Hello,

We run about 2,500 machine tools in our own plants and load most of them by hand. We want a small six-axis robot arm to load and unload them, 400 arms a year. Our own technicians maintain them and we pay for every repair, so motors, cables and anything else that wears must be replaceable on site.

The arm must carry 8 kg, gripper included, and reach 818 mm from its vertical axis to the wrist centre. We need at least 400, 340 and 450°/s on the three main axes and 480, 480 and 900°/s at the wrist, 150° of turn each way at the base, and ±0.03 mm repeatability. Offset grippers load the last three axes with 17, 17 and 10 N m.

It works in coolant spray, so IP67. Chips catch on anything loose: twelve gripper signal wires and two 6 bar air lines must run inside as far as the forearm. It may weigh 45 kg and be 255 mm wide across the arm, to pass our machine doors.

Our pedestals have four M10 bolts on a 160 mm square, with 6 mm pins 66 mm ahead of centre and 92 mm to each side. Grippers fit ISO 9409-1-31.5-4-M5. Our valve plate needs four M8 threads on top of the elbow, 55 mm apart lengthwise and 80 mm across. Our cabinets supply 200 V and 1 kVA.

The arm must still know its position after a month switched off, and routine service must not lose it.

We can pay about €11,000 per arm without its controller. You are a machine builder with your own machining shop: keep all tooling under €120,000, and plan for two fitters with hand tools and a bench press.

Regards,
Head of Automation

# The design

## What 8 kg at full stretch asks

The flange lies 345 + 431 + 80 = 856 mm from the shoulder axis when the arm is level. The load alone asks 8 × 9.81 × 0.856 = 67 N m there; with the links I estimate 136 N m. At the elbow the load asks 8 × 9.81 × 0.511 = 40 N m, or about 59 with the links. At wrist pitch it asks 8 × 9.81 × 0.08 = 6.3 N m, or 6.8 with the wrist.

Reach sets the link lengths. With the shoulder 40 mm ahead of the vertical axis and the forearm line 40 mm above the elbow, 40 + 345 + √(431² + 40²) = 818 mm.

## Getting motors and cables through the same joints

| Choice | Taken | Rejected, and why |
|---|---|---|
| Gearing | Strain wave units | Planetary: one arc minute of play at 818 mm is 0.24 mm, against ±0.03 |
| Lower arm | Two cheeks astride shoulder and elbow | One cheek on the driven side: the motor shaft fills the reducer's centre, so the lines would have to cross outside |
| Base drive | Hollow reducer, motor beside it on a belt | Motor in line: it blocks the way up for the lines |
| Tool roll | Motor inside the wrist | Bevel gears from the forearm: a mesh for the fitters to shim, and a shaft through the pitch joint |
| Links | Sand castings | Die castings: twelve castings leave €10,000 of tooling each, which I don't expect to buy a die for a hollow link |

At shoulder and elbow, reducer and motor lie in line in a drum, with the reducer on the right. The left end is open: the motor goes in there and the lines come out.

The width limit rules out catalogue motors here. The base's 600 W motor is 78 + 34 + 22 = 134 mm long. In the shoulder it would end 125 mm from the middle, leaving 2.5 mm for a cover. The short 750 W body is 91 mm long and ends at 82 mm. Elbow, forearm and wrist have no more room. Five motors therefore have short bodies built to order, and only the base takes a catalogue one.

## Six drives

| Axis | Motor, gearing | Drive, rated / peak N m | Held load, N m | Speed, °/s | Motor rpm, needed / allowed |
|---|---|---|---|---|---|
| J1 base | 600 W, belt 36:60, 50:1 | 89 / 268 | none | 455 | 6320 / 6700 |
| J2 shoulder | 750 W, 100:1 | 178 / 433 | 136 | 385 | 6420 / 7000 |
| J3 elbow | 400 W, 80:1 | 76 / 178 | 59 | 520 | 6930 / 7000 |
| J4 roll | 100 W, belt 26:38, 50:1 | 17 / 52 | 17 | 550 | 6700 / 8500 |
| J5 pitch | 100 W, belt 44:39, 100:1 | 17 / 33 | 17 | 550 | 8130 / 8500 |
| J6 tool | 100 W, 50:1 | 10 / 23 | 10 | 1000 | 8330 / 8500 |

The shoulder motor's 2.39 N m (750 W at 3000 rpm) × 100 × 0.75 efficiency gives 179 N m. The same sum would give J1, J5 and J6 119, 21 and 12 N m; their ratings are held near their reducers' 99, 16 and 11.

Crossed rollers inside each reducer carry the tilt. I estimate 520 N m at J1 during J2's peak, against 580 allowed, and 140 N m at J4 against 187. On the idle side of J2, J3 and J5 a thin ball bearing sits on a sleeve that shifts until its screws are tight. The two bores of a link then need not be exactly in line.

## Stopping a runaway base

A dog on the J1 spool meets a horn on a steel ring at 171.5°. A rigid stop would pass the whole blow into the castings. This ring slips under four M5 screws instead: 4 × 11 kN × 2 faces × 0.12 × 0.0665 m = 700 N m, over twice the drive's peak. The estimated 340 J of a moving arm takes 340 / 700 = 0.49 rad, or 28° of the 35° that the slots allow each way, once the drive is cut off. Against a drive still pushing at its peak it would need 45°, so the controller must cut the power first. A runaway may be the controller's own fault, so a limit switch at the end of travel must cut the drives by its own wiring. It trips only 1.5° before the stop, 3 ms at full speed, so whether the drive lets go before its push uses up the 7° of slip to spare is to be tested.

## Eleven lines inside the arm

Eleven cables and tubes rise through J1's 30 mm tube and fill 19 % of it, so they can twist. Nine of them wind as a free half turn through a smooth liner at J2, and eight at J3. Six go on through J4's 17 mm tube. Every moving length is held on both sides of its joint.

The bends under the left cover are tight, about six cable diameters at J2 and five at J3 for the innermost lines. I treat the loom as a wearing part. All lines to the elbow and beyond part in the left cheek, at four plugs and two air unions, so each half can be replaced alone.

## Pieces, and what 400 a year allows

| Pieces | Material | Process | What it asks of the shape |
|---|---|---|---|
| Base, turret, lower arm, elbow, forearm, wrist, six covers | Aluminium A356 | Sand cast, milled | 1° draft, 2 mm stock on machined faces, openings for cores |
| J4 ring and collar, belt wheels, pulleys | Aluminium 6061-T6 | Turned; teeth milled | Round sections |
| Spool, hubs, sleeves, stop and nut rings, tool flange | Steel C45 | Turned, drilled | Seal tracks and pilots reached in few settings |
| Cable tubes | Acetal | Turned | Chamfered mouths |
| Wrist plate, air box, cable post, zero mark | Aluminium 6061-T6 | Milled | Flat faces, straight holes |
| Panels, motor plates, straps | Steel S235 | Laser cut, tapped | Flat |
| Base band | Aluminium 5052 | Laser cut, rolled | Two halves |
| Gaskets, grommets, pads | NBR | Die cut | Flat |
| Encoder boards | FR4 | Circuit board | One board for three places |

Iron links would weigh 2.7 times as much as aluminium ones. Each kilogram of casting would add 1.7 kg, and the mass limit leaves about 4 to 6 kg.

Motors, reducers, belts, bearings, seals, connectors and the battery are bought. J1 and J4 use catalogue hollow units. The others are catalogue gear sets in housings made to fit.

## Keeping coolant out and position in

Covers sit on 1 mm gaskets squeezed to 0.8 mm. Round joints have O-rings of 1.5 mm cord squeezed by 23 %, and rotating joints have lip seals. Screws go in with sealing threadlocker; the panel's earth screw must stay bare, so its hole is blind.

The encoders count turns on a 5.2 Ah battery. At 0.3 mA it lasts 5200 / 0.3 = 17,300 hours switched off. It sits in the elbow's rear cover and is changed with the controller on, which keeps the encoders fed. The technician's hands are then at the elbow, so the controller gets a lockable switch that cuts the motors' 200 V and the brakes' 24 V, which shuts the brakes, and leaves the encoders' 5 V on.

## Building it, and taking it apart again

1. Wrist, forearm and elbow are built on the bench, then the J1 drive with the turret on it.
2. The J1 group drops into the base and is bolted from below; motor and belt follow through the floor.
3. The lower arm slides over the turret's drum. The J2 motor enters through the left cheek and the hub through the right, then sleeve, seal and bearing through the left. The elbow follows in the same way.
4. The loom is fed both ways from the left cheek. Covers, oil, leak test and encoder zeros finish the arm.

To change a J2 or J3 motor, the technician parts the loom, pulls the idle bearing through two notches in the cheek, renews the seal and takes off the sleeve. With the oil drained, a key reaches the screw in the motor's shaft through a plugged hole in the hub, so the reducer stays in place. The brake leaves with the motor, so a sling from a hoist must first carry the links beyond that joint, or the arm falls. The J1 motor comes out through the floor of the base, so the arm is first unbolted and laid on its side, unless the pedestal is open from below. At about 41 kg it must hang from a hoist before the bolts come out. Two M8 lifting eyes, not in the model yet, are to come with the arm, and screw into the valve plate's front threads once that plate and the gripper are off. With the lower arm upright and the forearm level, I estimate the centre of mass 67 mm ahead of the vertical axis; the eyes are at 40 + 31 = 71 mm, so the arm hangs almost straight, and its shut brakes hold the pose. Once the foot is down, two people tip the arm over by hand with the slings slack.

## Check against the brief

| Target | Verdict |
|---|---|
| 8 kg at 818 mm | Met by calculation: with the load's centre at the flange, J2 136 of 178 N m, J3 59 of 76, J5 6.8 of its reducer's 16; with it 100 mm further out, 144, 67 and 15 |
| Speeds | Met: 455, 385, 520, 550, 550 and 1000°/s within motor limits, and within the reducers', of which J3's is tightest: 6930 of 7500 rpm |
| 150° each way | Met: 170°, stop at 171.5° |
| ±0.03 mm | To be tested |
| 17, 17, 10 N m at the wrist | J6 met, with nothing to spare on the drive's rated 10. J4 isn't shown: its 0.318 × 73.1 × 0.75 = 17.4 N m rests on a guessed efficiency, and the wrist's own weight takes about 0.5. The efficiency must be measured, or a smaller motor pulley fitted, for which 6700 of 8500 rpm leaves room. J5 missed on rated torque: its reducer is rated 16. I expect it to carry 17 on average; life to be tested. At 17 its bearing lasts (16/17)³ = 83 % of the rated life: does the buyer accept that, or a wider wrist with the next size? |
| IP67 | To be tested |
| Lines inside | Met: twelve wires and two air tubes to the forearm |
| 45 kg | 39 kg is specified; my link estimates add up to about 41. To be weighed |
| 255 mm wide | Met: 2 × (96 + 0.8 + 18.2) = 230 mm |
| Pedestal, gripper and valve plate | Pedestal met in size: 12 mm holes on the 160 mm square, 6 mm bores at 66 and ±92 mm. Both bores are round, so the buyer must state the pins' spacing tolerance, or one becomes a slot. Gripper met on threads, pin and the standard's 20 mm centring bore; a 12 mm bore would keep the gripper's boss out. The flange is 60 mm across, not the standard's 40: if any gripper centres on the rim, it needs a 40 mm step. Valve plate met: M8 threads at 55 × 80 mm, and the plug between the rear two threads is headless and lies 0.5 mm below the face, where a head would stand 3 mm proud and hold the plate off |
| 200 V, 1 kVA | To be tested: the motors add up to 2050 W, so the duty cycle must keep the average down; the controller is set to lengthen the pauses between moves before that average passes 1 kVA. Lifting at full stretch at 340°/s (5.93 rad/s) takes 136 × 5.93 / 0.75 = 1,075 W at J2 alone, so whether the cabinets bear such short peaks must be checked |
| Position kept | Met when switched off, for about 17,000 hours, and for a battery change with the power on. When the loom is parted, J1 and J2 lose the battery and with it their turn counts. The closed brakes hold their motors still, so the controller restores the counts from the positions it saved at switch-off. One turn too many is 360 / 83.3 = 4.3° at J1 and 360 / 100 = 3.6° at J2, which would show at the zero marks as 7 and 4 mm. Missed for any axis whose motor is changed, or whose belt comes off, which lets the joint turn without its motor: it is set again at its zero mark. If the buyer counts that as routine service, these joints need locking pins, so that the saved positions still hold |
| Repair on site | Met in layout, though the arm may have to leave its pedestal for the J1 motor, and worn J6 leads are changed with their motor; times to be tested |
| €11,000 | Not costed: reducers and special motors must be quoted before release. Sand castings, flat plates and the catalogue units serve it |
| €120,000 tooling | Not costed: patterns, core boxes and gasket dies are still to be priced. Sand patterns in place of dies serve it |
| Two fitters, hand tools, bench press | To be tested on the first arms: 400 in some 220 working days leave just over half a day for each, or more fitters are needed |

Weak spots still open:

- **Base tilt.** If J1 and J2 both reach their peaks, the tilt at J1 is about 740 N m for an instant, over the 580 allowed in running. The rollers' static rating is 2100, but the controller must be set never to hold both at once.
- **Loom life.** Moving cables are commonly allowed bends of 7.5 diameters or more, so the tight bends may fail early. Cables made for five must be found and flexed, or the cover made taller: 12 mm of width on the left is unused.
- **Special motors.** Five short motors tie the owner to one supply, so spares should be stocked, if the buyer agrees to that.
- **J1 and J4 belts.** Each encircles the lines that pass through its joint, which must be drawn back to change it.

## An arm that can still overrun

The base's limit switch is missed: the model that follows doesn't have it. Its seat has to be worked out, with a dog that trips it from either side between 170° and 171.5°, a sealed lead, and contacts of its own in the drives' supply. The switch, the buyer's answers and the open points above hold up the arm's release.

design.py (build123d, millimetres) builds the pieces and their assembly, and ends with product, the parts list, where each made piece names the folder of its shop programs. Its other words: bodies: what moves as one, the first standing still; joins: how the copies of a body hold; joints: a tree, each at 0 in the pose drawn; couples: gears, screws, belts and cables; cables: drawn only; order: each copy with the way it comes from, and how far; show: about six seconds of the product at work; stands: false if it is held, hung or bolted down; mounted: what a wall, door or bench holds; in_place: wound, tied or threaded where it sits; yearly: how many are made in a year; spec: the ratings, loads, sizes and flows of such a product; drives: what moves each axis; tools: tool points with their payload. Part 1 of 5:

FILE: design.py
"""A six-axis arm for 8 kg and 818 mm.

Each link is drawn at home, with x forward, y to the robot's left and z up, about its own joint.
"""

import math
from collections import namedtuple
from functools import cache

from build123d import *


# Axes
SHOULDER_X, SHOULDER_Z = 40, 385
ARM_LENGTH = 345
ELBOW_RISE = 40
FOREARM_LENGTH = 431
FLANGE_X = 80
LEAN = -25

# Shop sizes
STOCK = 2  # left on cast faces that are machined
DRAFT = 1
SLOPE = math.tan(math.radians(DRAFT))
PLAY, MILLED_PLAY = 0.04, 0.12  # off the shaft of a pilot, and of a large one that has a milled face
TIGHT = 0.02  # off the N7 seat of a ball bearing
LEAD = 0.5  # lead-in chamfer
G_QUARTER = 13.157  # ISO 228 G1/4
PITCH = {2.5: 0.45, 3: 0.5, 4: 0.7, 5: 0.8, 6: 1, 8: 1.25, 10: 1.5, G_QUARTER: 1.337, 14: 1.5, 16: 1}
CLEAR = {2.5: 2.9, 3: 3.4, 4: 4.5, 5: 5.5, 6: 6.6, 8: 9, 10: 11}
HEAD = {2.5: 4.5, 3: 5.5, 4: 7, 5: 8.5, 6: 10, 8: 13, 10: 16}  # ISO 4762
BUTTON = {3: 5.7, 4: 7.6, 5: 9.5}  # ISO 7380
SUNK = 2.24  # ISO 10642: the head, in diameters
KEY = {2.5: 2, 3: 2.5, 4: 3, 5: 4, 6: 5, 8: 6, 10: 8}
RUN_ON = 2.5  # pitches that a tap drill goes past the thread
DOWEL, DOWEL_LENGTH, DOWEL_DEPTH = 4, 10, 5.5
DOWEL_TIGHT, DOWEL_FREE = 3.98, 4.02  # reamers for the piece that keeps the dowel, and for the one that slips on
DIAMOND = (3.98, 1.2, 3.5)  # a diamond pin's head: across its lands, their width, and across its relieved corners
SHANK, SHANK_TIGHT = 3, 2.98  # its shank, under the head's shoulder, and the reamer for it
GRUB_L = 4
GASKET, SQUEEZED = 1, 0.8
CORD, GROOVE_W, GROOVE_DEPTH = 1.5, 2, 1.15  # O-rings, squeezed by 23 %
PORT_RING = 4  # round a grease or oil way
RUBBER_T, GROMMET_OVER, GROMMET_SLIT = 6, 0.5, 1  # grommets
SEAL_OVER, SEAL_LIP = 0.1, 0.3  # by which a shaft seal presses outside and inside
KEY_HOLE_M, OIL_M, OIL_WAY = 8, 5, 4  # plugs in a hub: oil level, which also lets a key reach the screw in the motor's shaft, and drain and filler
DIMPLE = (3, 0.5)  # zero marks
BLEND, SMALL_BLEND = 3, 2  # at the feet of cast lugs, pads and pegs
CLIP_WIDE, CLIP_WALL, CLIP_LEG, CLIP_REACH, CLIP_M = 12, 2.3, 1.6, 7.5, 5  # rubber-lined P-clips
TIE_WIDE, TIE_T, TIE_LOOP, TIE_HEAD = 4.8, 1.3, (24, 13), (5.6, 8, 7.9)  # cable ties
TONGUE = (28, 12, 5.4)  # what a tie goes round, and the width of its notches
TOOTHED = (4.3, 8, 0.5)  # DIN 6798 A, under each earth lug

# Servo motors, each with brake and absolute encoder, on standard flanges and pilots
# The base takes a catalogue motor. The drums and the wrist have no room for one, and take the short bodies that are built to order for robot makers
Motor = namedtuple("Motor", "watts frame corner flange stator brake brake_d encoder encoder_d pilot pilot_h pcd m shaft shaft_l shoulder key end_m o_ring leads", defaults=[0, False])
TALL = Motor(600, 60, 79, 8, 78, 34, 56, 22, 50, 50, 3, 70, 4, 14, 26, 3.5, 5, 5)
BIG = Motor(750, 80, 97, 8, 44, 26, 54, 21, 40, 70, 3, 90, 5, 16, 30, 6, 5, 6, 73)
MID = Motor(400, 60, 79, 8, 50, 24, 48, 22, 32, 50, 3, 70, 4, 14, 26, 6, 5, 6, 53)
SMALL = Motor(100, 40, 53, 6, 34, 24, 34, 14, 30, 30, 2.5, 46, 3, 8, 24, 4, 3, 3)
ROUND = SMALL._replace(shaft_l=20, o_ring=33, leads=True)  # a round body, with flying leads in place of sockets, and a shaft that stops short of the flange's plug
SOCKET_L, SOCKET_AT, LEAD_BUSH = 12, 7, (10, 2, 10)  # behind the stator
WASHER = {3: (9, 0.8), 5: (10, 1), 6: (18, 1.6)}  # ISO 7093; M5 is ISO 7089

# Rings of screws: the depth is that of the thread, or the grip where the screws pass through
Bolts = namedtuple("Bolts", "pcd m angles depth")
EIGHT, TWELVE, SIXTEEN = (tuple((k + 0.5) * 360 / count for k in range(count)) for count in (8, 12, 16))
TOOL_SLOT, TOOL_SLOT_ANGLES = 22, (0, 180, 270)  # three screws lie in each slot of the tool flange, and two by themselves
TOOL_SCREW_ANGLES = (68, 112, *(angle + way * TOOL_SLOT for angle in TOOL_SLOT_ANGLES for way in (-1, 0, 1)))

# The input ends of the belt-driven reducers, whose shafts run in two bearings of their own
Stub = namedtuple("Stub", "shaft bore d length screws")
STUB1 = Stub(44, 36, 54, 7, Bolts(45, 4, range(0, 360, 60), 6.6))
STUB4 = Stub(26, 21, 34, 7, Bolts(27.5, 3, range(0, 360, 60), 6.6))
STUB5 = Stub(17, 0, 17, 4, Bolts(12, 3, range(0, 360, 120), 7))

# Strain wave units, measured from the output face
# J1 and J4 are catalogue hollow units, bolted by the flange that is their rollers' outer ring: its diameter, and how far its seat lies behind the output
# The others are catalogue gear sets, cup or flat, in housings that their maker turns to order; at J5 the circular spline of 60 is itself the flange
Gear = namedtuple("Gear", "size ratio od length nose out_d out_l centre wall out ring stub flange motor pilot web", defaults=[None, None, None, 0, 0])
GEAR1 = Gear(32, 50, 115, 57.5, 3, 97, 15, 45, 8, Bolts(72, 5, TWELVE, 10), Bolts(132, 5, range(0, 360, 30), 11), STUB1, (147, 25))
GEAR2 = Gear(32, 100, 110, 55, 7, 85, 17, 32, 1.7, Bolts(56, 10, EIGHT, 15), Bolts(100, 5, SIXTEEN, 42), motor=BIG, pilot=BIG.pilot, web=9)
GEAR3 = Gear(25, 80, 85, 47, 7, 62, 15, 24, 1.7, Bolts(42, 8, EIGHT, 14), Bolts(76, 4, SIXTEEN, 33), motor=MID, pilot=MID.pilot, web=9)
GEAR4 = Gear(20, 50, 74, 44.5, 6, 62, 16, 27, 7, Bolts(46, 4, EIGHT, 11), Bolts(84, 3, TWELVE, 8), STUB4, (95, 19))
GEAR5 = Gear(17, 100, 48, 18.5, 1, 35, 9, 14, 1, Bolts(28, 4, range(-135, 136, 45), 7.5), Bolts(54, 3, range(0, 360, 30), 3.5), STUB5, (60, 13))
GEAR6 = Gear(17, 50, 67, 26, 1.5, 55, 13, 16, 1.7, Bolts(37, 3, TOOL_SCREW_ANGLES, 7), Bolts(50, 3, range(15, 360, 90), 8), motor=ROUND, pilot=36, web=5)
PILOT_H, CENTRE_H, SPIGOT, LONG_SPIGOT, GREASE_D, PORT_D = 1.5, 5, 2, 3, 4.2, 3.2
J5_OIL, J6_OIL = Bolts(49, 3, (15, 195), 3.5), (4, 4.5)  # J5's filler and drain; J6's side plug, and how far it lies from the unit's back

# Timing belts, 3M
BELT_PITCH, BELT_BACK, BELT_LAND, TOOTH_DEPTH = 3, 0.8, 0.38, 1.2
Belt = namedtuple("Belt", "teeth driver driven width")
BELT1, BELT4, BELT5 = Belt(80, 36, 60, 15), Belt(53, 26, 38, 6), Belt(150, 44, 39, 6)
BELT_PLANE, BELT_PLAY = 19.5, 1  # from the motor's flange, and between the rims
PULLEY_RIM, PULLEY_LIP, PULLEY_GROOVE, PULLEY_WALL = 1, 1.7, 2, 3.5
STAGGER = 0.5  # lets the rims of a close pair pass each other's teeth
WHEEL_PILOT, WHEEL_RECESS, WHEEL_CUP = 5, (19, 2), (30, 3.5)

# Acetal tubes that keep the harness off the hollow shafts and the sleeves; those without screws are pressed in
Liner = namedtuple("Liner", "d bore length rim thick pcd bead", defaults=[0, 0])
LINER1, LINER4 = Liner(34, 30, 97.5, 50, 3, 42), Liner(20, 17, 80, 36.5, 3, 28)
LINER2, LINER3, LINER5 = Liner(78.1, 75, 28.5, 84, 1.5, bead=0.4), Liner(63.1, 60, 28.5, 67, 1.5, bead=0.4), Liner(24.5, 21, 21.7, 44.05, 1.7)
LINER5_RELIEF = (40.4, 0.5)  # clears the bearing's inner ring and the sleeve
BEAD_L, BEAD_LAND, BEAD_REBATE = 3, 0.5, (0.5, 3.5)  # the bead snaps into a rebate in the sleeve's mouth, and holds the tube when cold or creep has eased its fit

# Base, from the mounting face
FOOT_X, FOOT_Y, FOOT_R, FOOT_H = 97, 99, 22, 16
BOLT_SQUARE, BOLT_D = 160, 12
PINS_6, PIN_12 = [(66, 92), (66, -92)], (-60, 85)
RELIEF_X, RELIEF_Y, RELIEF_R, RELIEF_H = 41, 45, 82, 10
HOLLOW_X, HOLLOW_Y, HOLLOW_R, HOLLOW_BLEND = 57, 63.5, 14, 3
DATUM_W, DATUM_H, DATUM_OUT = 51, 19.5, 2.5
WAIST_R, BASE_ROUND, BASE_H = 82, 180, 198
SPIGOT_H, RIM_H, BASE_WALL = 205, 244, 5.5  # the rim stands behind the band
FLOOR_H, FLOOR_D, MOTOR_WAY = 22, 150, (81, 32, 8)
DECK_UNDER, DECK_Z, DECK_BORE, RIM_BORE, DECK_DOWEL_ANGLE = 182, 213.5, 148, 150, 195
DRAIN_Z, DRAIN_W, FLUTE = 230, 20, (22, 2)  # water that passes the band runs out under it
J1_MOTOR_Z, J1_PLATE_T, HANGER, HANGER_D = 145, 5, 46.7, 15
NUT_T, NUT_D, NUT_LAND, DECK_RING, NUT_RING = 8, 144, 2, 145, 116  # the nut ring clamps the reducer's flange to the deck; its two O-rings
BRACKET_AT, BRACKET_ROOT, BRACKET_H, BRACKET_T, EARTH_U, LOOM_CLIP = (81, 95), (24, -95), 16, 10, 29, 16  # for the harness's clip and the earth lug: up the panel, and in from it

# J1 stop: a dog on the spool meets a horn on a steel ring, which then slips under four screws
# At 11 kN a screw and 0.12 of friction on two faces it slips at 700 N m, over twice the drive's peak, and takes up the 340 J of the stretched and loaded arm in 28 of its 35 degrees
STOP_RING_T, STOP_GRIP, STOP_PCD, STOP_RING_ANGLES, SLIP_ANGLE, SLIP_SLOT = 10.5, 4.5, 133, range(45, 360, 90), 35, (6, 12)
J1_STOP, HORN_ANGLE, HORN_H, DOG_GAP, BLOCK_ROOT = 171.5, 3.7, 7, 0.5, 8.5
J1_SEAL, J1_LEDGE = (100, 115, 6), 1
MARK_V, MARK, MARK_HOLES, MARK_GRIP = 179.5, (18, 9, 13.5), 9, 10
PLUG_ANGLE, PLUG_Z, PLUG_SEAT_D, PLUG_R, PLUG_DEPTH = 20, (167.5, 186), 13, (81, 79.5), 8  # the J1 gear's grease goes in at the upper one, and out at the lower
OUTLET_ANGLE, OUTLET_R, OUTLET_D, OUTLET_RIB = 8, 69.5, 4, (18, 6.5)  # its way from the deck's seat down a rib
PANEL_AT, PANEL_TILT, PANEL_W, PANEL_H, PANEL_R, PANEL_T = (-98.5, 0, 14), 4.5, 124, 173, 38, 2
WINDOW_W, WINDOW_V = 72, (22, 116)
PLATE_W, PLATE_V, PLATE_T = 99, (13, 130), 4
SOCKET_V, SOCKET_CUT, SOCKET_FLANGE, SOCKET_HOLES, SOCKET_H, SOCKET_BACK = 55, (54, 44), (73, 65, 6), (64, 56), 33, 6
PORT_V, INLET_U, USER_U, INLET_M, USER_M, PORT_BACK = 104, (-26, -2), 24, G_QUARTER, 16, 8
PLATE_EARTH_V, BOTTOM_T, BOTTOM_REACH = 83, 3, 93
BAND_T, BAND_Z, BAND_H, BAND_GAP, BAND_SCREW_X, BAND_SCREW_Z, BAND_HOLE = 1.5, 200, 54.5, 0.5, 5.5, (219, 239), 3.8
SPOOL_D, SPOOL_PCD, SPOOL_T, SPOOL_PILOT, SPOOL_RECESS, SPOOL_RING = 159, 152, 5, (138, 5), 84, 139

# Shoulder and elbow drums, from their middle plane
DRUM_END, CHEEK_IN, CHEEK_OUT = 73, 74.5, 96
CHEEK_FLOOR = 80.5
Drum = namedtuple("Drum", "r gear hub_bore hub_d hub_pcd hub_recess pin_pcd bearing track liner sleeve_pcd window pad_r")
DRUM2 = Drum(62, GEAR2, 82, 106, 94, 73, 64, (85, 110, 13), 90, LINER2, 101, (87, 28.5), 21)
DRUM3 = Drum(53, GEAR3, 64, 86, 74, 56, 50, (70, 90, 10), 75, LINER3, 82, (69, 21), 10)
HUB_SEAT, HUB_T, HUB_M = 86, 8, 5
END_WALL, SLEEVE_SEAT, SLEEVE_T, SLEEVE_END, SLEEVE_RING = 57, 67, 4, 94, 1.7  # the sleeve's O-ring runs so far outside the motor's window
SLEEVE_ANGLES, SLEEVE_HOLE, SLEEVE_FLOAT = [side + way for side in range(0, 360, 90) for way in (-12, 12)], 3.6, 1
SEAL_W, IDLE_SEAL_AT, IDLE_SEAL_W, SEAL_LEDGE, CHEEK_BOSS, PULLER = 6, 76, 4, 0.75, 6, (8, 2.4, 2)

# Turret, from J2
SKIRT_Z, SKIRT_TOP = -129, -87
SKIRT_BORE, SKIRT_FLANGE = 134, 18
NECK_HALF = 49
TURRET_WALL = 6.5
FEED_RIB = (16, 5)  # under the drum's crown, it feeds the motor's web from the left end
HATCH_TILT, HATCH_OUT, HATCH_V = 30, 65, (-81, -28)  # the cover's joint is flat
STOP_PAD_Y, STOP_W, STOP_Z, STOP_T, STOP_SCREW = 84, 39, (-141.5, -86), 4, (13, -95.5)
FRONT_LUG, REAR_LUG = (101, 23, 9, 24), (98, 26, 7, 12)  # reach from J1, half widths at root and tip, height
TURRET_BOSS, TURRET_RIB = ((-61, -26), 18), ((-44, 33), 22)
TURRET_CLIP, CLIP_RIB = (-25, -86, -85), 11  # the harness's clip, from the hatch

# Lower arm, from J2: the circles (x, z, radius) that its outline runs round; a hollow one has a negative radius
ARM_OUTLINE = [(0, 0, 63.5), (139.5, 143, -130), (139.5, 215, -130), (0, ARM_LENGTH, 53.5), (95.5, 231, 185), (310.5, 140, 400)]
LOWER_FORK = [(-130, -90, 40), (130, -90, 40), (130, 200, 40), (66, 200, 36), (-30, 140, -45), (-48, 121, -26), (-140, 230, 36)]
UPPER_FORK = [(-130, 263, 40), (100, 263, 40), (100, 420, 40), (-130, 420, 40)]
BRIDGE_ROOM = [(-33, 138, 36.5), (0, 211, 5), (-79, 210, 6), (-71, 188, 14), (-48, 122, 20)]
BRIDGE_FLARE = [(36, -1), (16, 4.5), (4.5, 16), (-1, 36)]  # depth and width by which the core follows the forks' blend at the right cheek
FORK_R, FORK_EDGE, LAND = 30, 10, 6
ARM_SCREWS = [(36, 48), (1.5, 163), (29.5, 302), (-49, 340), (-81.5, 163), (-58.5, 0)]
PEGS, PEG_D, PEG_TIP = [(9, 71), (17, 284)], 12, 66
PEG_HOLLOW = 5  # cores out each peg's root from inside the cheek
CHEEK_LUG, CHEEK_LUG_H = [(-26.5, -50.5, 1.5), (-44, -37.5, 1.5), (-48, -41, 2), (-41, -50, 2)], 2.5  # inside the left cheek, from J3
STRAP_AT, STRAP_POINTS, STRAP_T, STRAP_PAD = ((40, 20), (30, 0)), [(28, 20), (36, 40)], 2, (24, 14, 2)  # the ties' reach from J2 and J3, and their lean to the rear
BREAK_AT, BREAK_PAD, BREAK_PITCH, ARM_PLUG, BREAK_EAR, BREAK_EXIT = (-40, 86, 223), (72, 14), 11.5, (30, 10.5, 14), 5, 8  # every line parts here, at a plug or a union
ARM_EARTH_AT = (-6, 98)

# Elbow housing, from J3: rows of x, half width and height at the bottom, the same at the top, corner radius
ELBOW_ROWS = [(-90, 60, -51, 46, 98.5, 12), (-64, 62, -52, 47, 98.5, 12), (-38, 63, -53, 47.5, 98.5, 12), (-12, 64, -52, 48.5, 98.5, 13), (14, 63.5, -44, 49.5, 98.5, 18), (40, 57, -23, 51, 98, 33), (66, 48.5, -8.5, 48.5, 88.5, 47)]
TUBE_R, NECK_X = 50, 69
ELBOW_WALL = 4.5
DRUM_BLEND, STOP_RIB = 5, [(0, 0, 53.7), (59, -0.5, -5), (58, 14, 9), (52.5, 27.5, -5)]  # the rib flows out of the drum
PAD_X, PAD_Y, PAD_Z, PAD_W = (-24, 31), 40, 102, 21
LID_AT, LID_TILT = (-66, 0, 24.5), 13
LID_OUTLINE = [(47, -64, 12), (34.5, 63, 12), (-34.5, 63, 12), (-47, -64, 12)]
LID_PAD_V, LID_PAD_H, LID_OBLONG, LID_SQUARE = 31, 35.5, (-23, 14, 12), (26, 24, 20)  # place across the lid, and sizes
ROOF_PLUG_M, ROOF_PLUG = 14, (10, 0.5)  # headless: its length, and how far it lies below the valve plate's face
BULKHEAD_X, BULKHEAD_HOLE, J4_BACK, J4_PLATE_X, J4_BOSS = 47, 42, 55, 22, (28, 59)
MOTOR_PLATE_T, PILOT_PLAY, SLOT_TRAVEL = 3, 0.3, 3
SHELF_Z, SHELF_T, SHELF_ROOT, SHELF_TIES = 33, 4, (9, 9.5, 14), [(-9, 30, 156.5), (14, 0, -90)]  # holds the harness behind J3 and before J4
RING_L, RING_GAP, COLLAR_L = 28.5, 0.5, 65
J4_SEAL, RING_DOWEL_PCD, TUBE_RING, RING_PLUG_X = (80, 96, 5), 82, 90, 6
COLLAR_BORE, COLLAR_WEB, COLLAR_SKIRT, COLLAR_PCD, ROOT_BORE = 56, 7, 4, 66, 50

# Forearm, from the wrist centre
COLLAR_X = NECK_X + RING_L + RING_GAP
ROOT_X = COLLAR_X + COLLAR_L - FOREARM_LENGTH
FORE_HALF, FORE_HIGH, PRONG_IN, PRONG_RELIEF = 43, 48.5, 32.5, 35
ROOT_T, ROOT_FACE, FORE_WALL, PRONG_SEAT, PRONG_POCKET = 12, 74.8, 5.5, 37, 62
FORE_FLARE = [(-256, TUBE_R), (-222, 59.5), (-175, 67.5)]
PRONG_OUTLINE = [(0, 0, 37), (-18, 137, -100), (-95, -71.5, 120)]
COVER_ROOT, COVER_CORNER, COVER_SHOULDER = -251, (-237, 16, 14), (-176, -71.5, 120)
FORK_ROOT = [(-117, 60), (-58, 11)]
FORE_SCREWS = [(-20, 31.5), (-112.5, 42.5), (-245, 0), (-112.5, -42.5), (-20, -31.5)]
FORE_SCREW_DEPTH = 5  # the holes stay blind in the prongs
COVER_PADS, COVER_PAD_HOLES, COVER_PAD_H = (201 - FOREARM_LENGTH, 201 + 190 - FOREARM_LENGTH), 20, 13.2
COVER_PAD_DEPTH, COVER_BOSS = 8, (9, 1.2)  # the holes are blind, in bosses between the belt's runs
USER_X, USER_PAD, TOP_SCREW_AT = -155, (40, 50.5), [(-193, -22), (-185, -22)]
J5_PLATE_Y, J5_PLATE_HOLES, FORE_BOARD_X = 27, (28, 62), -208
BELT_WAY, WHEEL_ROOM, ROOT_WINDOW = (24, 44, 1.5), (42, 8.3), (12.5, 8, 2)
LEAD_RIB_X, LEAD_RIB_Y, LEAD_CLIP, LEAD_PLUG = (-82, -110), 38, 7, (25, 10, 8)  # the J6 leads' clip and plug
BOX_X, BOX, BOX_HOLES, BOX_PORT, BOX_GRIP, FITTING_H = -177, (79, 46, 14), (68, 35), (-6, 8), 11, 16.7
POST_REACH, POST_FOOT, POST_COLUMN = 33, (16, 36, 4), 11

# Wrist, from its centre
BARREL_R, WRIST_HALF, WRIST_FRONT = 36.5, 31, 33
WRIST_ROOM, WRIST_SIDES, BARREL_ROOM, MOTOR_BORE = 21, (-18.5, 19), 32.7, (41, 24)
J5_FACE, J5_WALL, J5_WAY, J5_SEAL, J6_SEAL = 24, 3.5, 41, (48, 58, 4), (55, 63, 5)
J5_BOSS, J5_WINDOW = (28, 3.5), (3.4, 7.4, 1.6)
J5_BEARING, J5_IDLE_SEAL, J5_SLEEVE, J5_SLEEVE_PCD, J5_FLOAT = (35, 44, 5), (40, 47, 4), (60, 3.5, 48, 26), 54, 0.5
KEY_SLOT_X, KEY_SLOT_Y, KEY_SLOT_Z, KEY_SLOT_W = -6, (22, 38.5), -35, 4  # a key lies in it across wrist and prong at J5 zero
WRIST_PLATE, WRIST_PLATE_T, WRIST_BOSS_D, WRIST_CORNERS, J6_BACK, J6_SINK = 63, 6, 62, 53, 49, 6
MOTOR_POCKET, WRIST_RING, J6_RINGS, TOOL_RING = (40.6, 4), (58, 19), (37, 56), 19  # the O-rings behind the plate, before it, and under the tool flange
J6_FLATS, J6_EARS, J6_EAR_R, J6_EAR_L, J6_SEAM, J6_CHAMFER, J6_RECESS = 66, (39, 59), 3.5, 16, 9, 2, 4
TOOL_D, TOOL_T, TOOL_BOSS, TOOL_PCD, TOOL_CENTRE, TOOL_PIN, TOOL_GRIP, TOOL_PLUG_M = 60, 4.5, (44, 9), 31.5, (20, 5), (5, 6), 5.5, 3

# Covers: height, how far in the crown begins, upright lip, wall, seal land, screw, its seat, counterbore, boss
Shell = namedtuple("Shell", "height reach lip wall land m seat sink boss")
ARM_SHELL = Shell(18.2, 42, 2, 3.5, LAND, 4, 4, 11, 15)
FORE_SHELL = Shell(11.7, 30, 1.5, 3.5, FORE_WALL, 3, 3, 7.5, 10)
HATCH_SHELL = Shell(18, 38, 3, 3.5, LAND, 4, 4, 9, 14)
LID_SHELL = Shell(35, 33, 3, 3.5, 4, 4, 5, 9, 16)

# Encoder boards and their battery
BOARD, BOARD_HOLES, STANDOFF, PLUG_H = (40, 60, 1.6), (32, 52), 6, 10
BOARD_SOCKETS = {"in": (-3, -22), "out": (-3, 22), "first": (-3, -12), "second": (-3, 12), "battery": (11, -12)}
BASE_BOARD_X, LID_BOARD_V, LID_BOARD_H = -35, -18, 10
BATTERY_V, BATTERY, BATTERY_HOLES, BATTERY_EAR = 24, (30, 54, 16), 64, 3


# Faces, each with its z out of the work, and patterns on them
def top(z, x=0):
    return Pos(x, 0, z)


def under(z, x=0):
    return Pos(x, 0, z) * Rot(180, 0, 0)


def right(out, z=0):
    return Pos(0, -out, z) * Rot(90, 0, 0)


def left(out, z=0):
    return Pos(0, out, z) * Rot(-90, 0, 0)


def front(x, z=0):
    return Pos(x, 0, z) * Plane.YZ.location


def back(x, z=0):
    return front(x, z) * Rot(0, 180, 0)


def spots(face, points):
    return [face * Pos(u, v) for u, v in points]


def angled(face, pcd, angles):
    return spots(face, [(pcd / 2 * math.cos(math.radians(a)), pcd / 2 * math.sin(math.radians(a))) for a in angles])


def ring(face, pcd, count, start=0):
    return angled(face, pcd, [start + k * 360 / count for k in range(count)])


def bolts(face, screws):
    return angled(face, screws.pcd, screws.angles)


def corners(face, wide, high):
    return spots(face, [(u * wide / 2, v * high / 2) for u, v in ((1, 1), (-1, 1), (-1, -1), (1, -1))])


def flipped(points):
    return [(u, -v) for u, v in points]


def lifted(places, height):
    return [place * Pos(0, 0, height) for place in places]


def reversed_(places):
    return [place * under(0) for place in places]


def belt_centres(belt):
    """The distance between the axes at which the belt is taut."""
    r1, r2 = (teeth * BELT_PITCH / (2 * math.pi) for teeth in (belt.driver, belt.driven))
    rest = belt.teeth * BELT_PITCH - math.pi * (r1 + r2)
    return round((rest + math.sqrt(rest**2 - 8 * (r2 - r1) ** 2)) / 4, 2)


J4_MOTOR_Z = ELBOW_RISE + belt_centres(BELT4)
J5_MOTOR_X = -belt_centres(BELT5)
J1_OUTPUT, J4_OUTPUT = DECK_Z + GEAR1.flange[1], J4_BACK + GEAR4.length
NUT_Z, SPOOL_H = DECK_Z + GEAR1.ring.depth, SHOULDER_Z + SKIRT_Z - J1_OUTPUT
STOP_RING_Z, DOG_ANGLE = NUT_Z + NUT_T, 180 - J1_STOP - HORN_ANGLE
DOG_UNDER = STOP_RING_Z + STOP_RING_T + DOG_GAP - J1_OUTPUT
RING_WEB, COLLAR_FLOOR = J4_OUTPUT - GEAR4.flange[1] - NECK_X, J4_OUTPUT - COLLAR_X + COLLAR_WEB

# Base
PANEL = Pos(PANEL_AT) * Rot(0, PANEL_TILT, 0) * back(0)
PANEL_POINTS = [(0, 165), (-54, 95), (-53, 9.5), (0, 7.5), (53, 9.5), (54, 95)]
PLATE_POINTS = [(42, 122), (-42, 122), (-42, 20), (42, 20)]
BOTTOM_POINTS = [(u * a, v * b) for a, b in ((33, 86), (86, 37)) for u in (1, -1) for v in (1, -1)]
DATUMS = [Pos(FOOT_X + DATUM_OUT, 0), Rot(0, 0, -90) * Pos(FOOT_Y + DATUM_OUT, 0)]
FOOT_BOLTS = corners(under(0), BOLT_SQUARE, BOLT_SQUARE)
DECK_SCREWS = bolts(under(DECK_UNDER), GEAR1.ring)
DECK_DOWEL = angled(top(DECK_Z), GEAR1.ring.pcd, [DECK_DOWEL_ANGLE])
GREASE_WAYS = angled(top(DECK_Z), GEAR1.ring.pcd, (PLUG_ANGLE, OUTLET_ANGLE))
OUTLET_END = angled(top(PLUG_Z[0]), 2 * OUTLET_R, [PLUG_ANGLE])[0].position
OUTLET, OUTLET_L = Plane(GREASE_WAYS[1].position, z_dir=GREASE_WAYS[1].position - OUTLET_END).location, round((GREASE_WAYS[1].position - OUTLET_END).length)
GREASE_DEPTHS = [r - way + 2 for r, way in zip(PLUG_R, (OUTLET_R, GEAR1.ring.pcd / 2))]
DRAINS = [Rot(0, 0, turn) * top(DRAIN_Z, WAIST_R - BAND_T) for turn in (0, 180)]
FLUTES = [drain * Pos(FLUTE[0] / 2 - FLUTE[1], 0, BASE_H - DRAIN_Z) for drain in DRAINS]
STOP_RING_POINTS = angled(top(0), STOP_PCD, STOP_RING_ANGLES)
HANGER_POINTS = [(HANGER, HANGER), (HANGER, -HANGER)]
HANGERS = spots(under(J1_MOTOR_Z + J1_PLATE_T), HANGER_POINTS)
PLUGS = [Rot(0, 0, PLUG_ANGLE) * front(r, z) for r, z in zip(PLUG_R, PLUG_Z)]
BAND_ANGLE = math.degrees(BAND_SCREW_X / WAIST_R)
BAND_SCREWS = [Rot(0, 0, side + way * BAND_ANGLE) * front(WAIST_R, z) for side in (90, -90) for way in (1, -1) for z in BAND_SCREW_Z]
BOTTOM = top(RELIEF_H - SQUEEZED)
BASE_BOARD = BOTTOM * Pos(BASE_BOARD_X, 0, STANDOFF)
CLIP_SEAT, EARTH = (PANEL * Pos(u, BRACKET_AT[0], -BRACKET_AT[1]) for u in (LOOM_CLIP / 2 + CLIP_REACH, EARTH_U))
MARK_SEAT, MARK_POINTS = PANEL * Pos(0, MARK_V), [(MARK_HOLES / 2, 0), (-MARK_HOLES / 2, 0)]

# Turret
SKIRT = under(SKIRT_Z, -SHOULDER_X)
SPOOL_SCREWS, SPOOL_DOWEL = angled(SKIRT, SPOOL_PCD, SIXTEEN), ring(SKIRT, SPOOL_PCD, 1)
HATCH = Rot(0, HATCH_TILT, 0) * back(-HATCH_OUT)
HATCH_POINTS = [(27, 1), (-27, 1), (-27, -110), (27, -110)]
TURRET_CLIP_SEAT = HATCH * Pos(TURRET_CLIP)
STOP_PADS = [Pos(-SHOULDER_X, 0, STOP_SCREW[1]) * Rot(0, 0, turn) * right(STOP_PAD_Y) for turn in (0, 180)]
STOP_POINTS = [(STOP_SCREW[0], 0), (-STOP_SCREW[0], 0)]
STOP_SCREWS = [place for pad in STOP_PADS for place in spots(pad, STOP_POINTS)]

# Lower arm
CHEEKS = [(DRUM2, 0), (DRUM3, ARM_LENGTH)]
ARM_TIES = [left(CHEEK_OUT, z) * Rot(0, 0, turn - lean) * Pos(0, reach) for (_, z), turn, (reach, lean) in zip(CHEEKS, (180, 0), STRAP_AT)]
STRAPS = [ARM_TIES[0], ARM_TIES[1] * top(STRAP_T) * Rot(0, 180, 0)]
STRAP_SCREWS = [tie * Pos(way * u, v) for tie, way in zip(ARM_TIES, (1, -1)) for u, v in STRAP_POINTS]
BREAK = Pos(BREAK_AT) * left(0)
LANES = spots(BREAK, [((2.5 - k) * BREAK_PITCH, 0) for k in range(6)])  # from the front: J5 and J6, encoders, user, air, air, J3 and J4
ARM_EARTH = left(CHEEK_OUT, ARM_EARTH_AT[1]) * Pos(ARM_EARTH_AT[0], 0)

# Elbow housing
LID = Pos(LID_AT) * Rot(0, LID_TILT, 0) * back(0)
LID_POINTS = [(37, 65), (-37, 65), (-49, -66), (49, -66)]
LID_BOARD = Pos(0, LID_BOARD_V, LID_BOARD_H) * Rot(180, 0, 0) * Rot(0, 0, 90)
LID_BATTERY = Pos(0, BATTERY_V, BATTERY[2]) * Rot(180, 0, 0) * Rot(0, 0, 90)
BATTERY_EARS = [(0, BATTERY_HOLES / 2), (0, -BATTERY_HOLES / 2)]
LID_BOARD_SCREWS, BATTERY_SCREWS = corners(LID_BOARD, *BOARD_HOLES), spots(LID_BATTERY, BATTERY_EARS)
PAD_HOLES = [Pos(x, y, PAD_Z) for x in PAD_X for y in (PAD_Y, -PAD_Y)]
NECK = front(NECK_X, ELBOW_RISE)
J4_SCREWS, NECK_DOWEL = bolts(NECK, GEAR4.ring), ring(NECK, RING_DOWEL_PCD, 1)
ELBOW_TIES = [Pos(x, y, SHELF_Z) * Rot(0, 0, turn) for x, y, turn in SHELF_TIES]
J4_PLATE_POINTS = [(way * J4_BOSS[0], J4_BOSS[1] - J4_MOTOR_Z) for way in (1, -1)]
J4_PLATE = back(J4_PLATE_X, J4_MOTOR_Z)
LID_PAD_HOLES = spots(top(LID_PAD_H), [(LID_OBLONG[0], LID_PAD_V + way * LID_OBLONG[1] / 2) for way in (1, -1)])
ROOF_PORT = top(PAD_Z, PAD_X[0])
RING_MARK, COLLAR_MARK = front(TUBE_R, RING_L - J4_SEAL[2] - DIMPLE[0]), front(TUBE_R, DIMPLE[0])  # side by side at J4 zero
NECK_PLUG = top(ELBOW_RISE + TUBE_R - 1, 61)  # the J4 gear's grease goes in here, and out at the ring's plug
RING_PLUG = left(TUBE_R, RING_PLUG_X)

# Forearm and wrist
ROOT_SCREWS = ring(back(ROOT_X), COLLAR_PCD, 6, 30)
ROOT_DOWEL = ring(back(ROOT_X), COLLAR_PCD, 1, 180)
J5_PLATE = Pos(J5_MOTOR_X, 0, 0) * right(J5_PLATE_Y)
FORE_BOARD = Pos(FORE_BOARD_X, 0, 0) * right(J5_PLATE_Y)
J5_SCREWS = bolts(right(PRONG_SEAT), GEAR5.ring)
J5_SLEEVE_SCREWS = ring(left(PRONG_SEAT), J5_SLEEVE_PCD, 4, 45)
J5_OUTPUT_SCREWS = bolts(left(J5_WALL - J5_FACE), GEAR5.out)  # countersunk, to clear the J6 motor
J5_DOWEL = ring(left(-J5_FACE), GEAR5.out.pcd, 1, 180)
J5_BEARING_AT = WRIST_HALF - J5_IDLE_SEAL[2] - J5_BEARING[2]
LEAD_SEATS = spots(left(LEAD_RIB_Y), [(x, 0) for x in LEAD_RIB_X])
TOP_SCREWS = spots(top(FORE_HIGH - 0.2), TOP_SCREW_AT)
USER = top(USER_PAD[1], USER_X)
FORE_PLUG = Pos(-250, -12, FORE_HIGH - 0.5)  # for the leak test, like the wrist's
PAD_POINTS = [(x, way * COVER_PAD_HOLES / 2) for x in COVER_PADS for way in (1, -1)]
BOX_PORTS = [(BOX_PORT[0], way * BOX_PORT[1]) for way in (1, -1)]
POST_POINTS, POST_TOP_POINTS = [(0, way * COVER_PAD_HOLES / 2) for way in (1, -1)], [(4, 0), (-4, 0)]
WRIST_DOWELS = [(10, 24.5), (-10, -24.5)]
WRIST_PLUG = top(BARREL_R - 1)
TOOL_PLUG = top(TOOL_BOSS[1] - TOOL_CENTRE[1])  # its countersunk head seats flush, and keeps it off the screw in the motor's shaft


# Shapes and features that many pieces share
def outline(circles, inset=0):
    """The face inside a band that runs anticlockwise round the circles (x, y, radius), moved in by inset."""
    circles = [(x, y, r - inset) for x, y, r in circles]
    runs = []
    for (x0, y0, r0), (x1, y1, r1) in zip(circles, circles[1:] + circles[:1]):
        a = math.atan2(y1 - y0, x1 - x0) - math.acos((r0 - r1) / math.hypot(x1 - x0, y1 - y0))
        runs.append((a, (x0 + r0 * math.cos(a), y0 + r0 * math.sin(a)), (x1 + r1 * math.cos(a), y1 + r1 * math.sin(a))))
    edges = []
    for (a, _, arrive), (_, leave, onward) in zip(runs[-1:] + runs, runs):
        edges += [Edge.make_tangent_arc(arrive, (-math.sin(a), math.cos(a)), leave), Edge.make_line(leave, onward)]
    return Face(Wire(edges))


def rounded(x0, x1, y0, y1, r):
    return [(x1 - r, y0 + r, r), (x1 - r, y1 - r, r), (x0 + r, y1 - r, r), (x0 + r, y0 + r, r)]


def rectangle(wide, high, r):
    return outline(rounded(-wide / 2, wide / 2, -high / 2, high / 2, r))


def both_sides(circles):
    """Completes a row of circles above the x axis with those below it."""
    return circles + [(x, -y, r) for x, y, r in circles[::-1] if y]


def sector(inner, outer, half):
    """A block whose flanks run to the origin, half degrees either side of x."""
    return Face(Wire.make_polygon([(r, way * r * math.tan(math.radians(half))) for r, way in ((inner, -1), (outer, -1), (outer, 1), (inner, 1))]))


def beside_a_block(inner, outer, half):
    """The ring that a cutter clears, to leave a stop's block along x."""
    air = (disc(outer) - disc(inner) - sector(inner / 4, outer, half)).faces()[0]
    return air.fillet_2d(BLOCK_ROOT, [at for at in air.vertices() if abs(at.Y) > 1])


def arc_slot(pcd, half, wide):
    """Half degrees either side of x."""
    with BuildSketch(mode=Mode.PRIVATE) as slot:
        SlotArc(Edge.make_circle(pcd / 2, start_angle=-half, end_angle=half), wide)
    return slot.sketch.face()


def tongue():
    """Notched at both sides for a tie; the harness runs along y."""
    wide, long, notch = TONGUE
    return rectangle(wide, long, 1).cut(*(Pos(way * wide / 2, 0) * Face.make_rect(wide - TIE_LOOP[0], notch) for way in (1, -1))).faces()[0]


def slab(face, place, low, high):
    """A flat shape on a face, from low to high above it."""
    return place * Solid.extrude(Pos(0, 0, low) * face, (0, 0, high - low))


def rod(place, d, low, high):
    return place * Solid.make_cylinder(d / 2, high - low, Plane.XY.offset(low))


def boss(place, d, low, high, draft=2):
    """A cast boss, d across at high, and wider toward low."""
    return place * Solid.make_cone(d / 2 + (high - low) * math.tan(math.radians(draft)), d / 2, high - low, Plane.XY.offset(low))


def gable(place, size=200):
    """Two cuts that draft a flat face both ways from the parting, which runs along its x."""
    return [slab(Face.make_rect(size, size), place * Rot(way * 1.2 * DRAFT, 0, 0), 0, 10) for way in (1, -1)]


def spun(points):
    """The solid that a half section (radius, z) sweeps round z."""
    return Solid.revolve(Face(Wire.make_polygon([(r, 0, z) for r, z in points])), 360, Axis.Z)


def broken(points):
    """A half section whose corners (radius, z, chamfer) are broken."""
    out = []
    for before, here, after in zip(points[-1:] + points, points, points[1:] + points[:1]):
        if len(here) == 2:
            out.append(here)
            continue
        for other in (before, after):
            part = here[2] / math.dist(here[:2], other[:2])
            out.append((here[0] + (other[0] - here[0]) * part, here[1] + (other[1] - here[1]) * part))
    return out


def square_in_circle(side, d):
    return (Face.make_rect(side, side) & Face(Wire.make_circle(d / 2))).faces()[0]


def cut(*tools):
    add(list(tools), mode=Mode.SUBTRACT)


def point(d, angle=140):
    """The height of a drill's point."""
    return d / 2 / math.tan(math.radians(angle / 2))


def drill(places, d, depth):
    cut(*(rod(place, d, -depth, 0) for place in places))


def skim(places, d, height=STOCK + 1):
    """Faces down to each place, d across."""
    cut(*(rod(place, d, 0, height) for place in places))


def tap(places, m, depth, through=False):
    core, end = m - PITCH[m], depth + RUN_ON * PITCH[m]
    floor = [(0, -depth)] if through else [(core / 2, -depth), (core / 2, -end), (0, -end - point(core))]
    hole = spun([(0, 0), (m / 2, 0), (m / 2, -depth), *floor])
    cut(*(place * hole for place in places))


def ream(places, d, depth):
    """A blind pin hole with a broken mouth; the drill goes 1 deeper than the reamer."""
    pilot = round(d - 0.2, 1)
    hole = spun([(0, 0), (d / 2 + 0.3, 0), (d / 2, -0.3), (d / 2, -depth), (pilot / 2, -depth), (pilot / 2, -depth - 1), (0, -depth - 1 - point(pilot))])
    cut(*(place * hole for place in places))


def bore(place, d, depth):
    """A seat with its lead-in."""
    cut(place * spun([(0, 0), (d / 2 + LEAD, 0), (d / 2, -LEAD), (d / 2, -depth), (0, -depth)]))


def pilot(d, play=PLAY):
    """A spigot that enters a bore of d, with its lead-in."""
    r = (d - play) / 2
    return spun(broken([(0, 0), (r, 0), (r, LONG_SPIGOT, LEAD), (0, LONG_SPIGOT)]))


def sunk_head(m):
    r = SUNK * m / 2
    return spun([(0, 0), (r, 0), (0, -r)])


def groove_d(o_ring):
    """Inside and outside."""
    return o_ring + CORD - GROOVE_W, o_ring + CORD + GROOVE_W


def groove(place, o_ring, inner=None):
    """For an O-ring in a face; from inner, it runs out against a pilot or into a bore."""
    small, large = groove_d(o_ring)
    cut(rod(place, large, -GROOVE_DEPTH, 0) - rod(place, inner or small, -GROOVE_DEPTH, 0))


def square_groove(place, side, r):
    """For an O-ring that runs round a square."""
    outer, inner = (rectangle(side + way * GROOVE_W, side + way * GROOVE_W, r + way * GROOVE_W / 2) for way in (1, -1))
    cut(slab((outer - inner).faces()[0], place, -GROOVE_DEPTH, 0))


def port_pockets(places):
    drill(places, PORT_RING + 2 * CORD, GROOVE_DEPTH)


def dimple(place):
    d, depth = DIMPLE
    cut(place * spun([(0, 0.3), (d / 2, 0.3), (d / 2, -depth), (0, -depth - point(d, 118))]))


def meeting(part, first, second):
    """The edges of a part along which two bodies meet."""
    skins = [body.shells()[0] for body in (first, second)]
    return [edge for edge in part.edges() if all(skin.distance_to(edge @ 0.5) < 1e-3 for skin in skins)]


# Base
def base_section(z, inset=0):
    """The body turns from the foot's square to the waist's circle, and runs out upright."""
    rest = (BASE_ROUND - z) / (BASE_ROUND - FOOT_H)
    rest = max(rest, 0) if abs(rest) > 0.1 else (rest + 0.1) ** 2 / 0.4
    waist = WAIST_R + (BASE_H - z) * SLOPE
    x, y = (waist + (half - 1 - WAIST_R - (BASE_H - FOOT_H) * SLOPE) * rest for half in (FOOT_X, FOOT_Y))
    r = waist - 0.3 - (waist - FOOT_R) * rest
    return top(z) * outline(rounded(-x, x, -y, y, r), inset)


def corner_hollows(grown=0):
    lean, far = (SPIGOT_H - FOOT_H) * SLOPE, 2 * FOOT_X
    ends = [top(z) * outline(rounded(HOLLOW_X - more, far, HOLLOW_Y - more, far, HOLLOW_R + more), -grown) for z, more in ((FOOT_H - 3 - grown, 0), (SPIGOT_H, lean))]
    hollow = Solid.make_loft([end.outer_wire() for end in ends], ruled=True)
    pair = [hollow, hollow.mirror(Plane.XZ)]
    return pair + [one.mirror(Plane.YZ) for one in pair]


def panel_outline(inset=0, foot=0):
    half, narrow = PANEL_W / 2 - foot * SLOPE, PANEL_W / 2 - 2.5
    side = [(half - 10, foot + 10, 10), (narrow - PANEL_R, PANEL_H - PANEL_R, PANEL_R)]
    return outline(side + [(-u, v, r) for u, v, r in side[::-1]], inset)


def window_outline(inset=0):
    return outline(rounded(-WINDOW_W / 2, WINDOW_W / 2, *WINDOW_V, 5), inset)


def relief(grown=0):
    """The cross between the four pads."""
    bars = [Face.make_rect(2 * (RELIEF_X + grown), 3 * FOOT_Y), Face.make_rect(3 * FOOT_X, 2 * (RELIEF_Y + grown))]
    return Face(Wire.make_circle(RELIEF_R + grown)).fuse(*bars).clean().faces()[0]


@cache
def base_skin():
    parting, foot = RELIEF_H - STOCK, rounded(-FOOT_X, FOOT_X, -FOOT_Y, FOOT_Y, FOOT_R)
    with BuildPart() as skin:
        loft([base_section(FOOT_H - 2 + k * (SPIGOT_H - FOOT_H + 2) / 12) for k in range(13)])
        tapered, hollows = skin.part, corner_hollows()
        cut(*hollows)
        fillet([edge for hollow in hollows for edge in meeting(skin.part, tapered, hollow) if edge.center().Z > FOOT_H], HOLLOW_BLEND)
        extrude(top(parting) * outline(foot), FOOT_H - parting, dir=(0, 0, 1), taper=DRAFT)
        extrude(top(parting) * outline(foot), parting + STOCK, dir=(0, 0, -1), taper=DRAFT)
        add(slab(panel_outline(-1, -30), PANEL, -40, STOCK) & rod(top(FOOT_H), 300, 0, 300))
        add(slab(outline([(11, PANEL_H - 8, 2), (10, MARK_V + 4, 2), (-10, MARK_V + 4, 2), (-11, PANEL_H - 8, 2)]), PANEL, -8, STOCK))  # the zero mark's seat
        add(slab(outline(rounded(PANEL_AT[0] - STOCK - 0.3, -80, -HOLLOW_Y, HOLLOW_Y, 1)), top(0), parting, FOOT_H + 0.5))
        for pad in DATUMS:
            extrude(pad * top(parting) * outline(rounded(-8, STOCK, -DATUM_W / 2, DATUM_W / 2, 1.5)), DATUM_H - parting, dir=(0, 0, 1), taper=1.5 * DRAFT)
        cut(Solid.make_loft([(top(z) * relief(grown)).outer_wire() for z, grown in ((-STOCK, 0.1 - STOCK), (parting, -0.2 - STOCK))], ruled=True))
        add(boss(top(0), 2 * (WAIST_R - 0.3 - (RIM_H - BASE_H) * SLOPE), BASE_H, RIM_H + STOCK, DRAFT))
    return skin.part


def base_mouth():
    """The open top, which runs on as its core's print."""
    wall = DECK_BORE / 2 - STOCK
    return spun([(0, DECK_Z + STOCK), (wall, DECK_Z + STOCK), (wall - 1.1, RIM_H + 25), (0, RIM_H + 25)])

def floor_opening():
    """Lets the J1 motor out without lifting the arm."""
    reach, half, r = MOTOR_WAY
    return (Face(Wire.make_circle(FLOOR_D / 2)) + outline(rounded(0, reach, -half, half, r))).faces()[0]


@cache
def base_room():
    angle, rib_r = OUTLET_RIB
    rib = outline([(*at, rib_r) for at in flat_points(angled(top(0), 2 * OUTLET_R, [angle]) + angled(top(0), 2 * WAIST_R + 6, [PLUG_ANGLE]))])
    seat = CLIP_SEAT.position
    arm = outline([(seat.X + BRACKET_T / 2 + 0.5, EARTH.position.Y - 5, BRACKET_T / 2), (*BRACKET_ROOT, BRACKET_T / 2 + 2)])
    with BuildPart() as room:
        loft([base_section(FLOOR_H + k * (BASE_ROUND - FLOOR_H) / 10, BASE_WALL) for k in range(11)])
        cut(*corner_hollows(BASE_WALL))
        add([slab(floor_opening(), top(0), -STOCK, FLOOR_H + 1), slab(window_outline(), PANEL, -25, STOCK), base_mouth()])
        add(rod(top(0), GEAR1.od - 2 * STOCK, BASE_ROUND - 1, DECK_Z + STOCK + 1))
        cut(slab(rib, top(0), PLUG_Z[0] - rib_r, BASE_ROUND), *(rod(place, HANGER_D, J1_MOTOR_Z - DECK_UNDER, STOCK) for place in HANGERS))
        cut(rod(PLUGS[0], PLUG_SEAT_D + 6, -5, 0))
        cut(rod(PANEL * Pos(PANEL_POINTS[3]), 10, -17, 0))  # keeps the panel's earth screw blind
        cut(slab(outline([(0, 0, BRACKET_H / 2), (EARTH_U + 3 - LOOM_CLIP / 2 - CLIP_REACH, 0, BRACKET_H / 2)]), CLIP_SEAT, -BRACKET_T, -1))
        cut(slab(arm, top(seat.Z), 1 - BRACKET_H / 2, BRACKET_H / 2 - 1), *(rod(place, 11, -2, STOCK) for place in (CLIP_SEAT, EARTH)))
    return room.part


def make_base():
    with BuildPart() as base:
        add(base_skin())
        cut(base_room())
        drill([top(0)], 4 * FOOT_X, STOCK)
        cut(slab(relief(), top(0), 0, RELIEF_H))
        cut(*(slab(Face.make_rect(10, 2 * DATUM_W), pad * Pos(5, 0), 0, DATUM_H + 1) for pad in DATUMS))
        drill(FOOT_BOLTS, BOLT_D, FOOT_H)
        ream(spots(under(0), PINS_6), 6, 8)
        ream(spots(under(0), [PIN_12]), 12, 9)
        tap(spots(under(RELIEF_H), BOTTOM_POINTS), 4, 9)
        skim([CLIP_SEAT, EARTH], 12)
        tap([CLIP_SEAT], CLIP_M, BRACKET_T, through=True)
        tap([EARTH], 4, BRACKET_T, through=True)
        skim(HANGERS, HANGER_D + 1)
        tap(HANGERS, 6, 14)
        skim(DECK_SCREWS, 14)
        drill(DECK_SCREWS, CLEAR[GEAR1.ring.m], DECK_Z - DECK_UNDER + STOCK)
        skim([top(RIM_H)], 3 * WAIST_R)
        bore(top(RIM_H), RIM_BORE, RIM_H - DRAIN_Z)
        bore(top(DRAIN_Z), DECK_BORE, DRAIN_Z - DECK_Z)
        bore(top(DECK_Z), GEAR1.od, DECK_Z - BASE_ROUND)
        ream(DECK_DOWEL, SHANK_TIGHT, DOWEL_DEPTH)
        cut(spun([(WAIST_R - BAND_T, BASE_H), (WAIST_R + 5, BASE_H), (WAIST_R + 5, RIM_H), (WAIST_R - BAND_T, RIM_H)]))  # the band's seat
        cut(*(slab(Face.make_rect(DRAIN_W, DRAIN_W), drain, 0, RIM_H) for drain in DRAINS))
        skim(FLUTES, FLUTE[0], DRAIN_Z - BASE_H)
        tap(BAND_SCREWS, 3, 9, through=True)
        skim(PLUGS, PLUG_SEAT_D, 6)
        tap(PLUGS, 5, PLUG_DEPTH, through=True)
        cut(*(place * spun([(0, 0), (GREASE_D / 2, 0), (GREASE_D / 2, -depth), (0, -depth - point(GREASE_D))]) for place, depth in zip(PLUGS, GREASE_DEPTHS)))
        port_pockets(GREASE_WAYS)
        drill(GREASE_WAYS[:1], PORT_D, DECK_Z - PLUG_Z[1])
        drill([OUTLET], OUTLET_D, OUTLET_L)
        cut(slab(Face.make_rect(2 * PANEL_W, 2 * BASE_H), PANEL, 0, 10))
        tap(spots(PANEL, PANEL_POINTS + PLATE_POINTS), 4, 11)
        tap(spots(MARK_SEAT, MARK_POINTS), 3, 8)
    return base.part


# The drum of the turret or the elbow: a reducer seat on the right, a motor web, and a sleeve seat on the left
def gear_seat(drum):
    return DRUM_END - drum.gear.length


def motor_seat(drum):
    return drum.gear.web - gear_seat(drum)


def ring_screws(drum):
    return bolts(right(gear_seat(drum)), drum.gear.ring)


def motor_screws(face, motor):
    return ring(face, motor.pcd, 4, 45)


def sleeve_screws(drum):
    return angled(left(SLEEVE_SEAT), drum.sleeve_pcd, SLEEVE_ANGLES)


def drum_mark(drum):
    """Lies beside the lower arm's peg when the joint is at zero."""
    (x, z), out = (PEGS[0] if drum is DRUM2 else (PEGS[1][0], PEGS[1][1] - ARM_LENGTH)), PEG_TIP - DIMPLE[0] / 2
    return Pos(0, -out, 0) * Rot(0, -math.degrees(math.atan2(z, x)), 0) * front(drum.r + (DRUM_END + STOCK - out) * SLOPE)


def motor_window(drum, inset=0):
    side, r = drum.window
    return rectangle(side - 2 * inset, side - 2 * inset, r - inset)


def motor_pad(drum, grown=0):
    side = drum.gear.motor.frame + 1 + 2 * grown
    return rectangle(side, side, drum.pad_r + grown)


def sleeve_ring(drum):
    """The side and the corner radius of the square that the sleeve's O-ring runs round."""
    side, r = drum.window
    return side + 2 * SLEEVE_RING, r + SLEEVE_RING


def bearing_at(drum):
    return SLEEVE_END - drum.bearing[2]


def drum_skin(drum):
    end = DRUM_END + STOCK
    return right(0) * spun([(0, -end), (drum.r, -end), (drum.r + end * SLOPE, 0), (drum.r, end), (0, end)])


def drum_core(drum):
    """The metal round the reducer and the motor's pad, which stays when the link's room is cored."""
    return rod(left(0), 2 * drum.r - 1, -DRUM_END - 10, motor_seat(drum) - 1) + slab(motor_pad(drum), left(motor_seat(drum)), -2, STOCK)


def drum_room(drum):
    gear, motor, end, flare = drum.gear, drum.gear.motor, DRUM_END + STOCK, drum.sleeve_pcd / 2 - 3
    with BuildPart() as room:
        add(rod(left(0), 2 * drum.r - 12, motor_seat(drum) - 1, END_WALL))
        cut(slab(motor_pad(drum), left(motor_seat(drum)), -2, STOCK))
        add([rod(right(0), gear.od - 2 * STOCK, gear_seat(drum) + STOCK, end), rod(left(0), motor.pilot - 2 * STOCK, -end, 0)])
        add([slab(motor_window(drum, STOCK), left(0), END_WALL - 1, end), left(END_WALL) * Solid.make_cone(flare, flare - 8, 8)])  # the motor goes in here, and the harness comes out
    return room.part


def machine_drum(drum):
    gear, motor = drum.gear, drum.gear.motor
    skim([right(DRUM_END), left(DRUM_END)], 2 * drum.r + 4)
    bore(right(DRUM_END), gear.od, gear.length)
    tap(ring_screws(drum), gear.ring.m, gear.web + STOCK, through=True)
    groove(right(gear_seat(drum)), motor.pilot + 1, motor.pilot - 2 * STOCK - 1)
    cut(slab(motor_pad(drum, 0.5), left(motor_seat(drum)), 0, STOCK + 1))
    bore(left(motor_seat(drum)), motor.pilot, gear.web)
    tap(motor_screws(left(motor_seat(drum)), motor), motor.m, gear.web, through=True)
    drill([left(DRUM_END)], drum.bearing[1], DRUM_END - SLEEVE_SEAT)
    cut(slab(motor_window(drum), left(0), END_WALL, SLEEVE_SEAT))
    tap(sleeve_screws(drum), 3, 7)
    dimple(drum_mark(drum))


# Turret
def hatch_outline(inset=0):
    return outline([(0, v, NECK_HALF - 1) for v in HATCH_V], inset)


def neck_prism(inset, out):
    return slab(outline([(0, HATCH_V[1], NECK_HALF), (0, -260, NECK_HALF)], inset), HATCH, -220, out)


def lug(reach, root, tip, high):
    """A wedge on the skirt that the zero gauge is set against."""
    inner, low = WAIST_R - 6, SKIRT_Z - STOCK
    ends = [Wire.make_polygon([(inner, -root, z), (x - 1, -tip, z), (x, 0, z), (x - 1, tip, z), (inner, root, z)]) for z, x in ((low, reach), (SKIRT_Z + high, reach - high / 4))]
    return Solid.make_loft(ends, ruled=True) & slab(Face(Wire.make_polygon([(-40, low), (40, low), (40, SKIRT_Z + high - 2), (0, SKIRT_Z + high - 0.5), (-40, SKIRT_Z + high - 2)])), front(0), 0, 2 * reach)
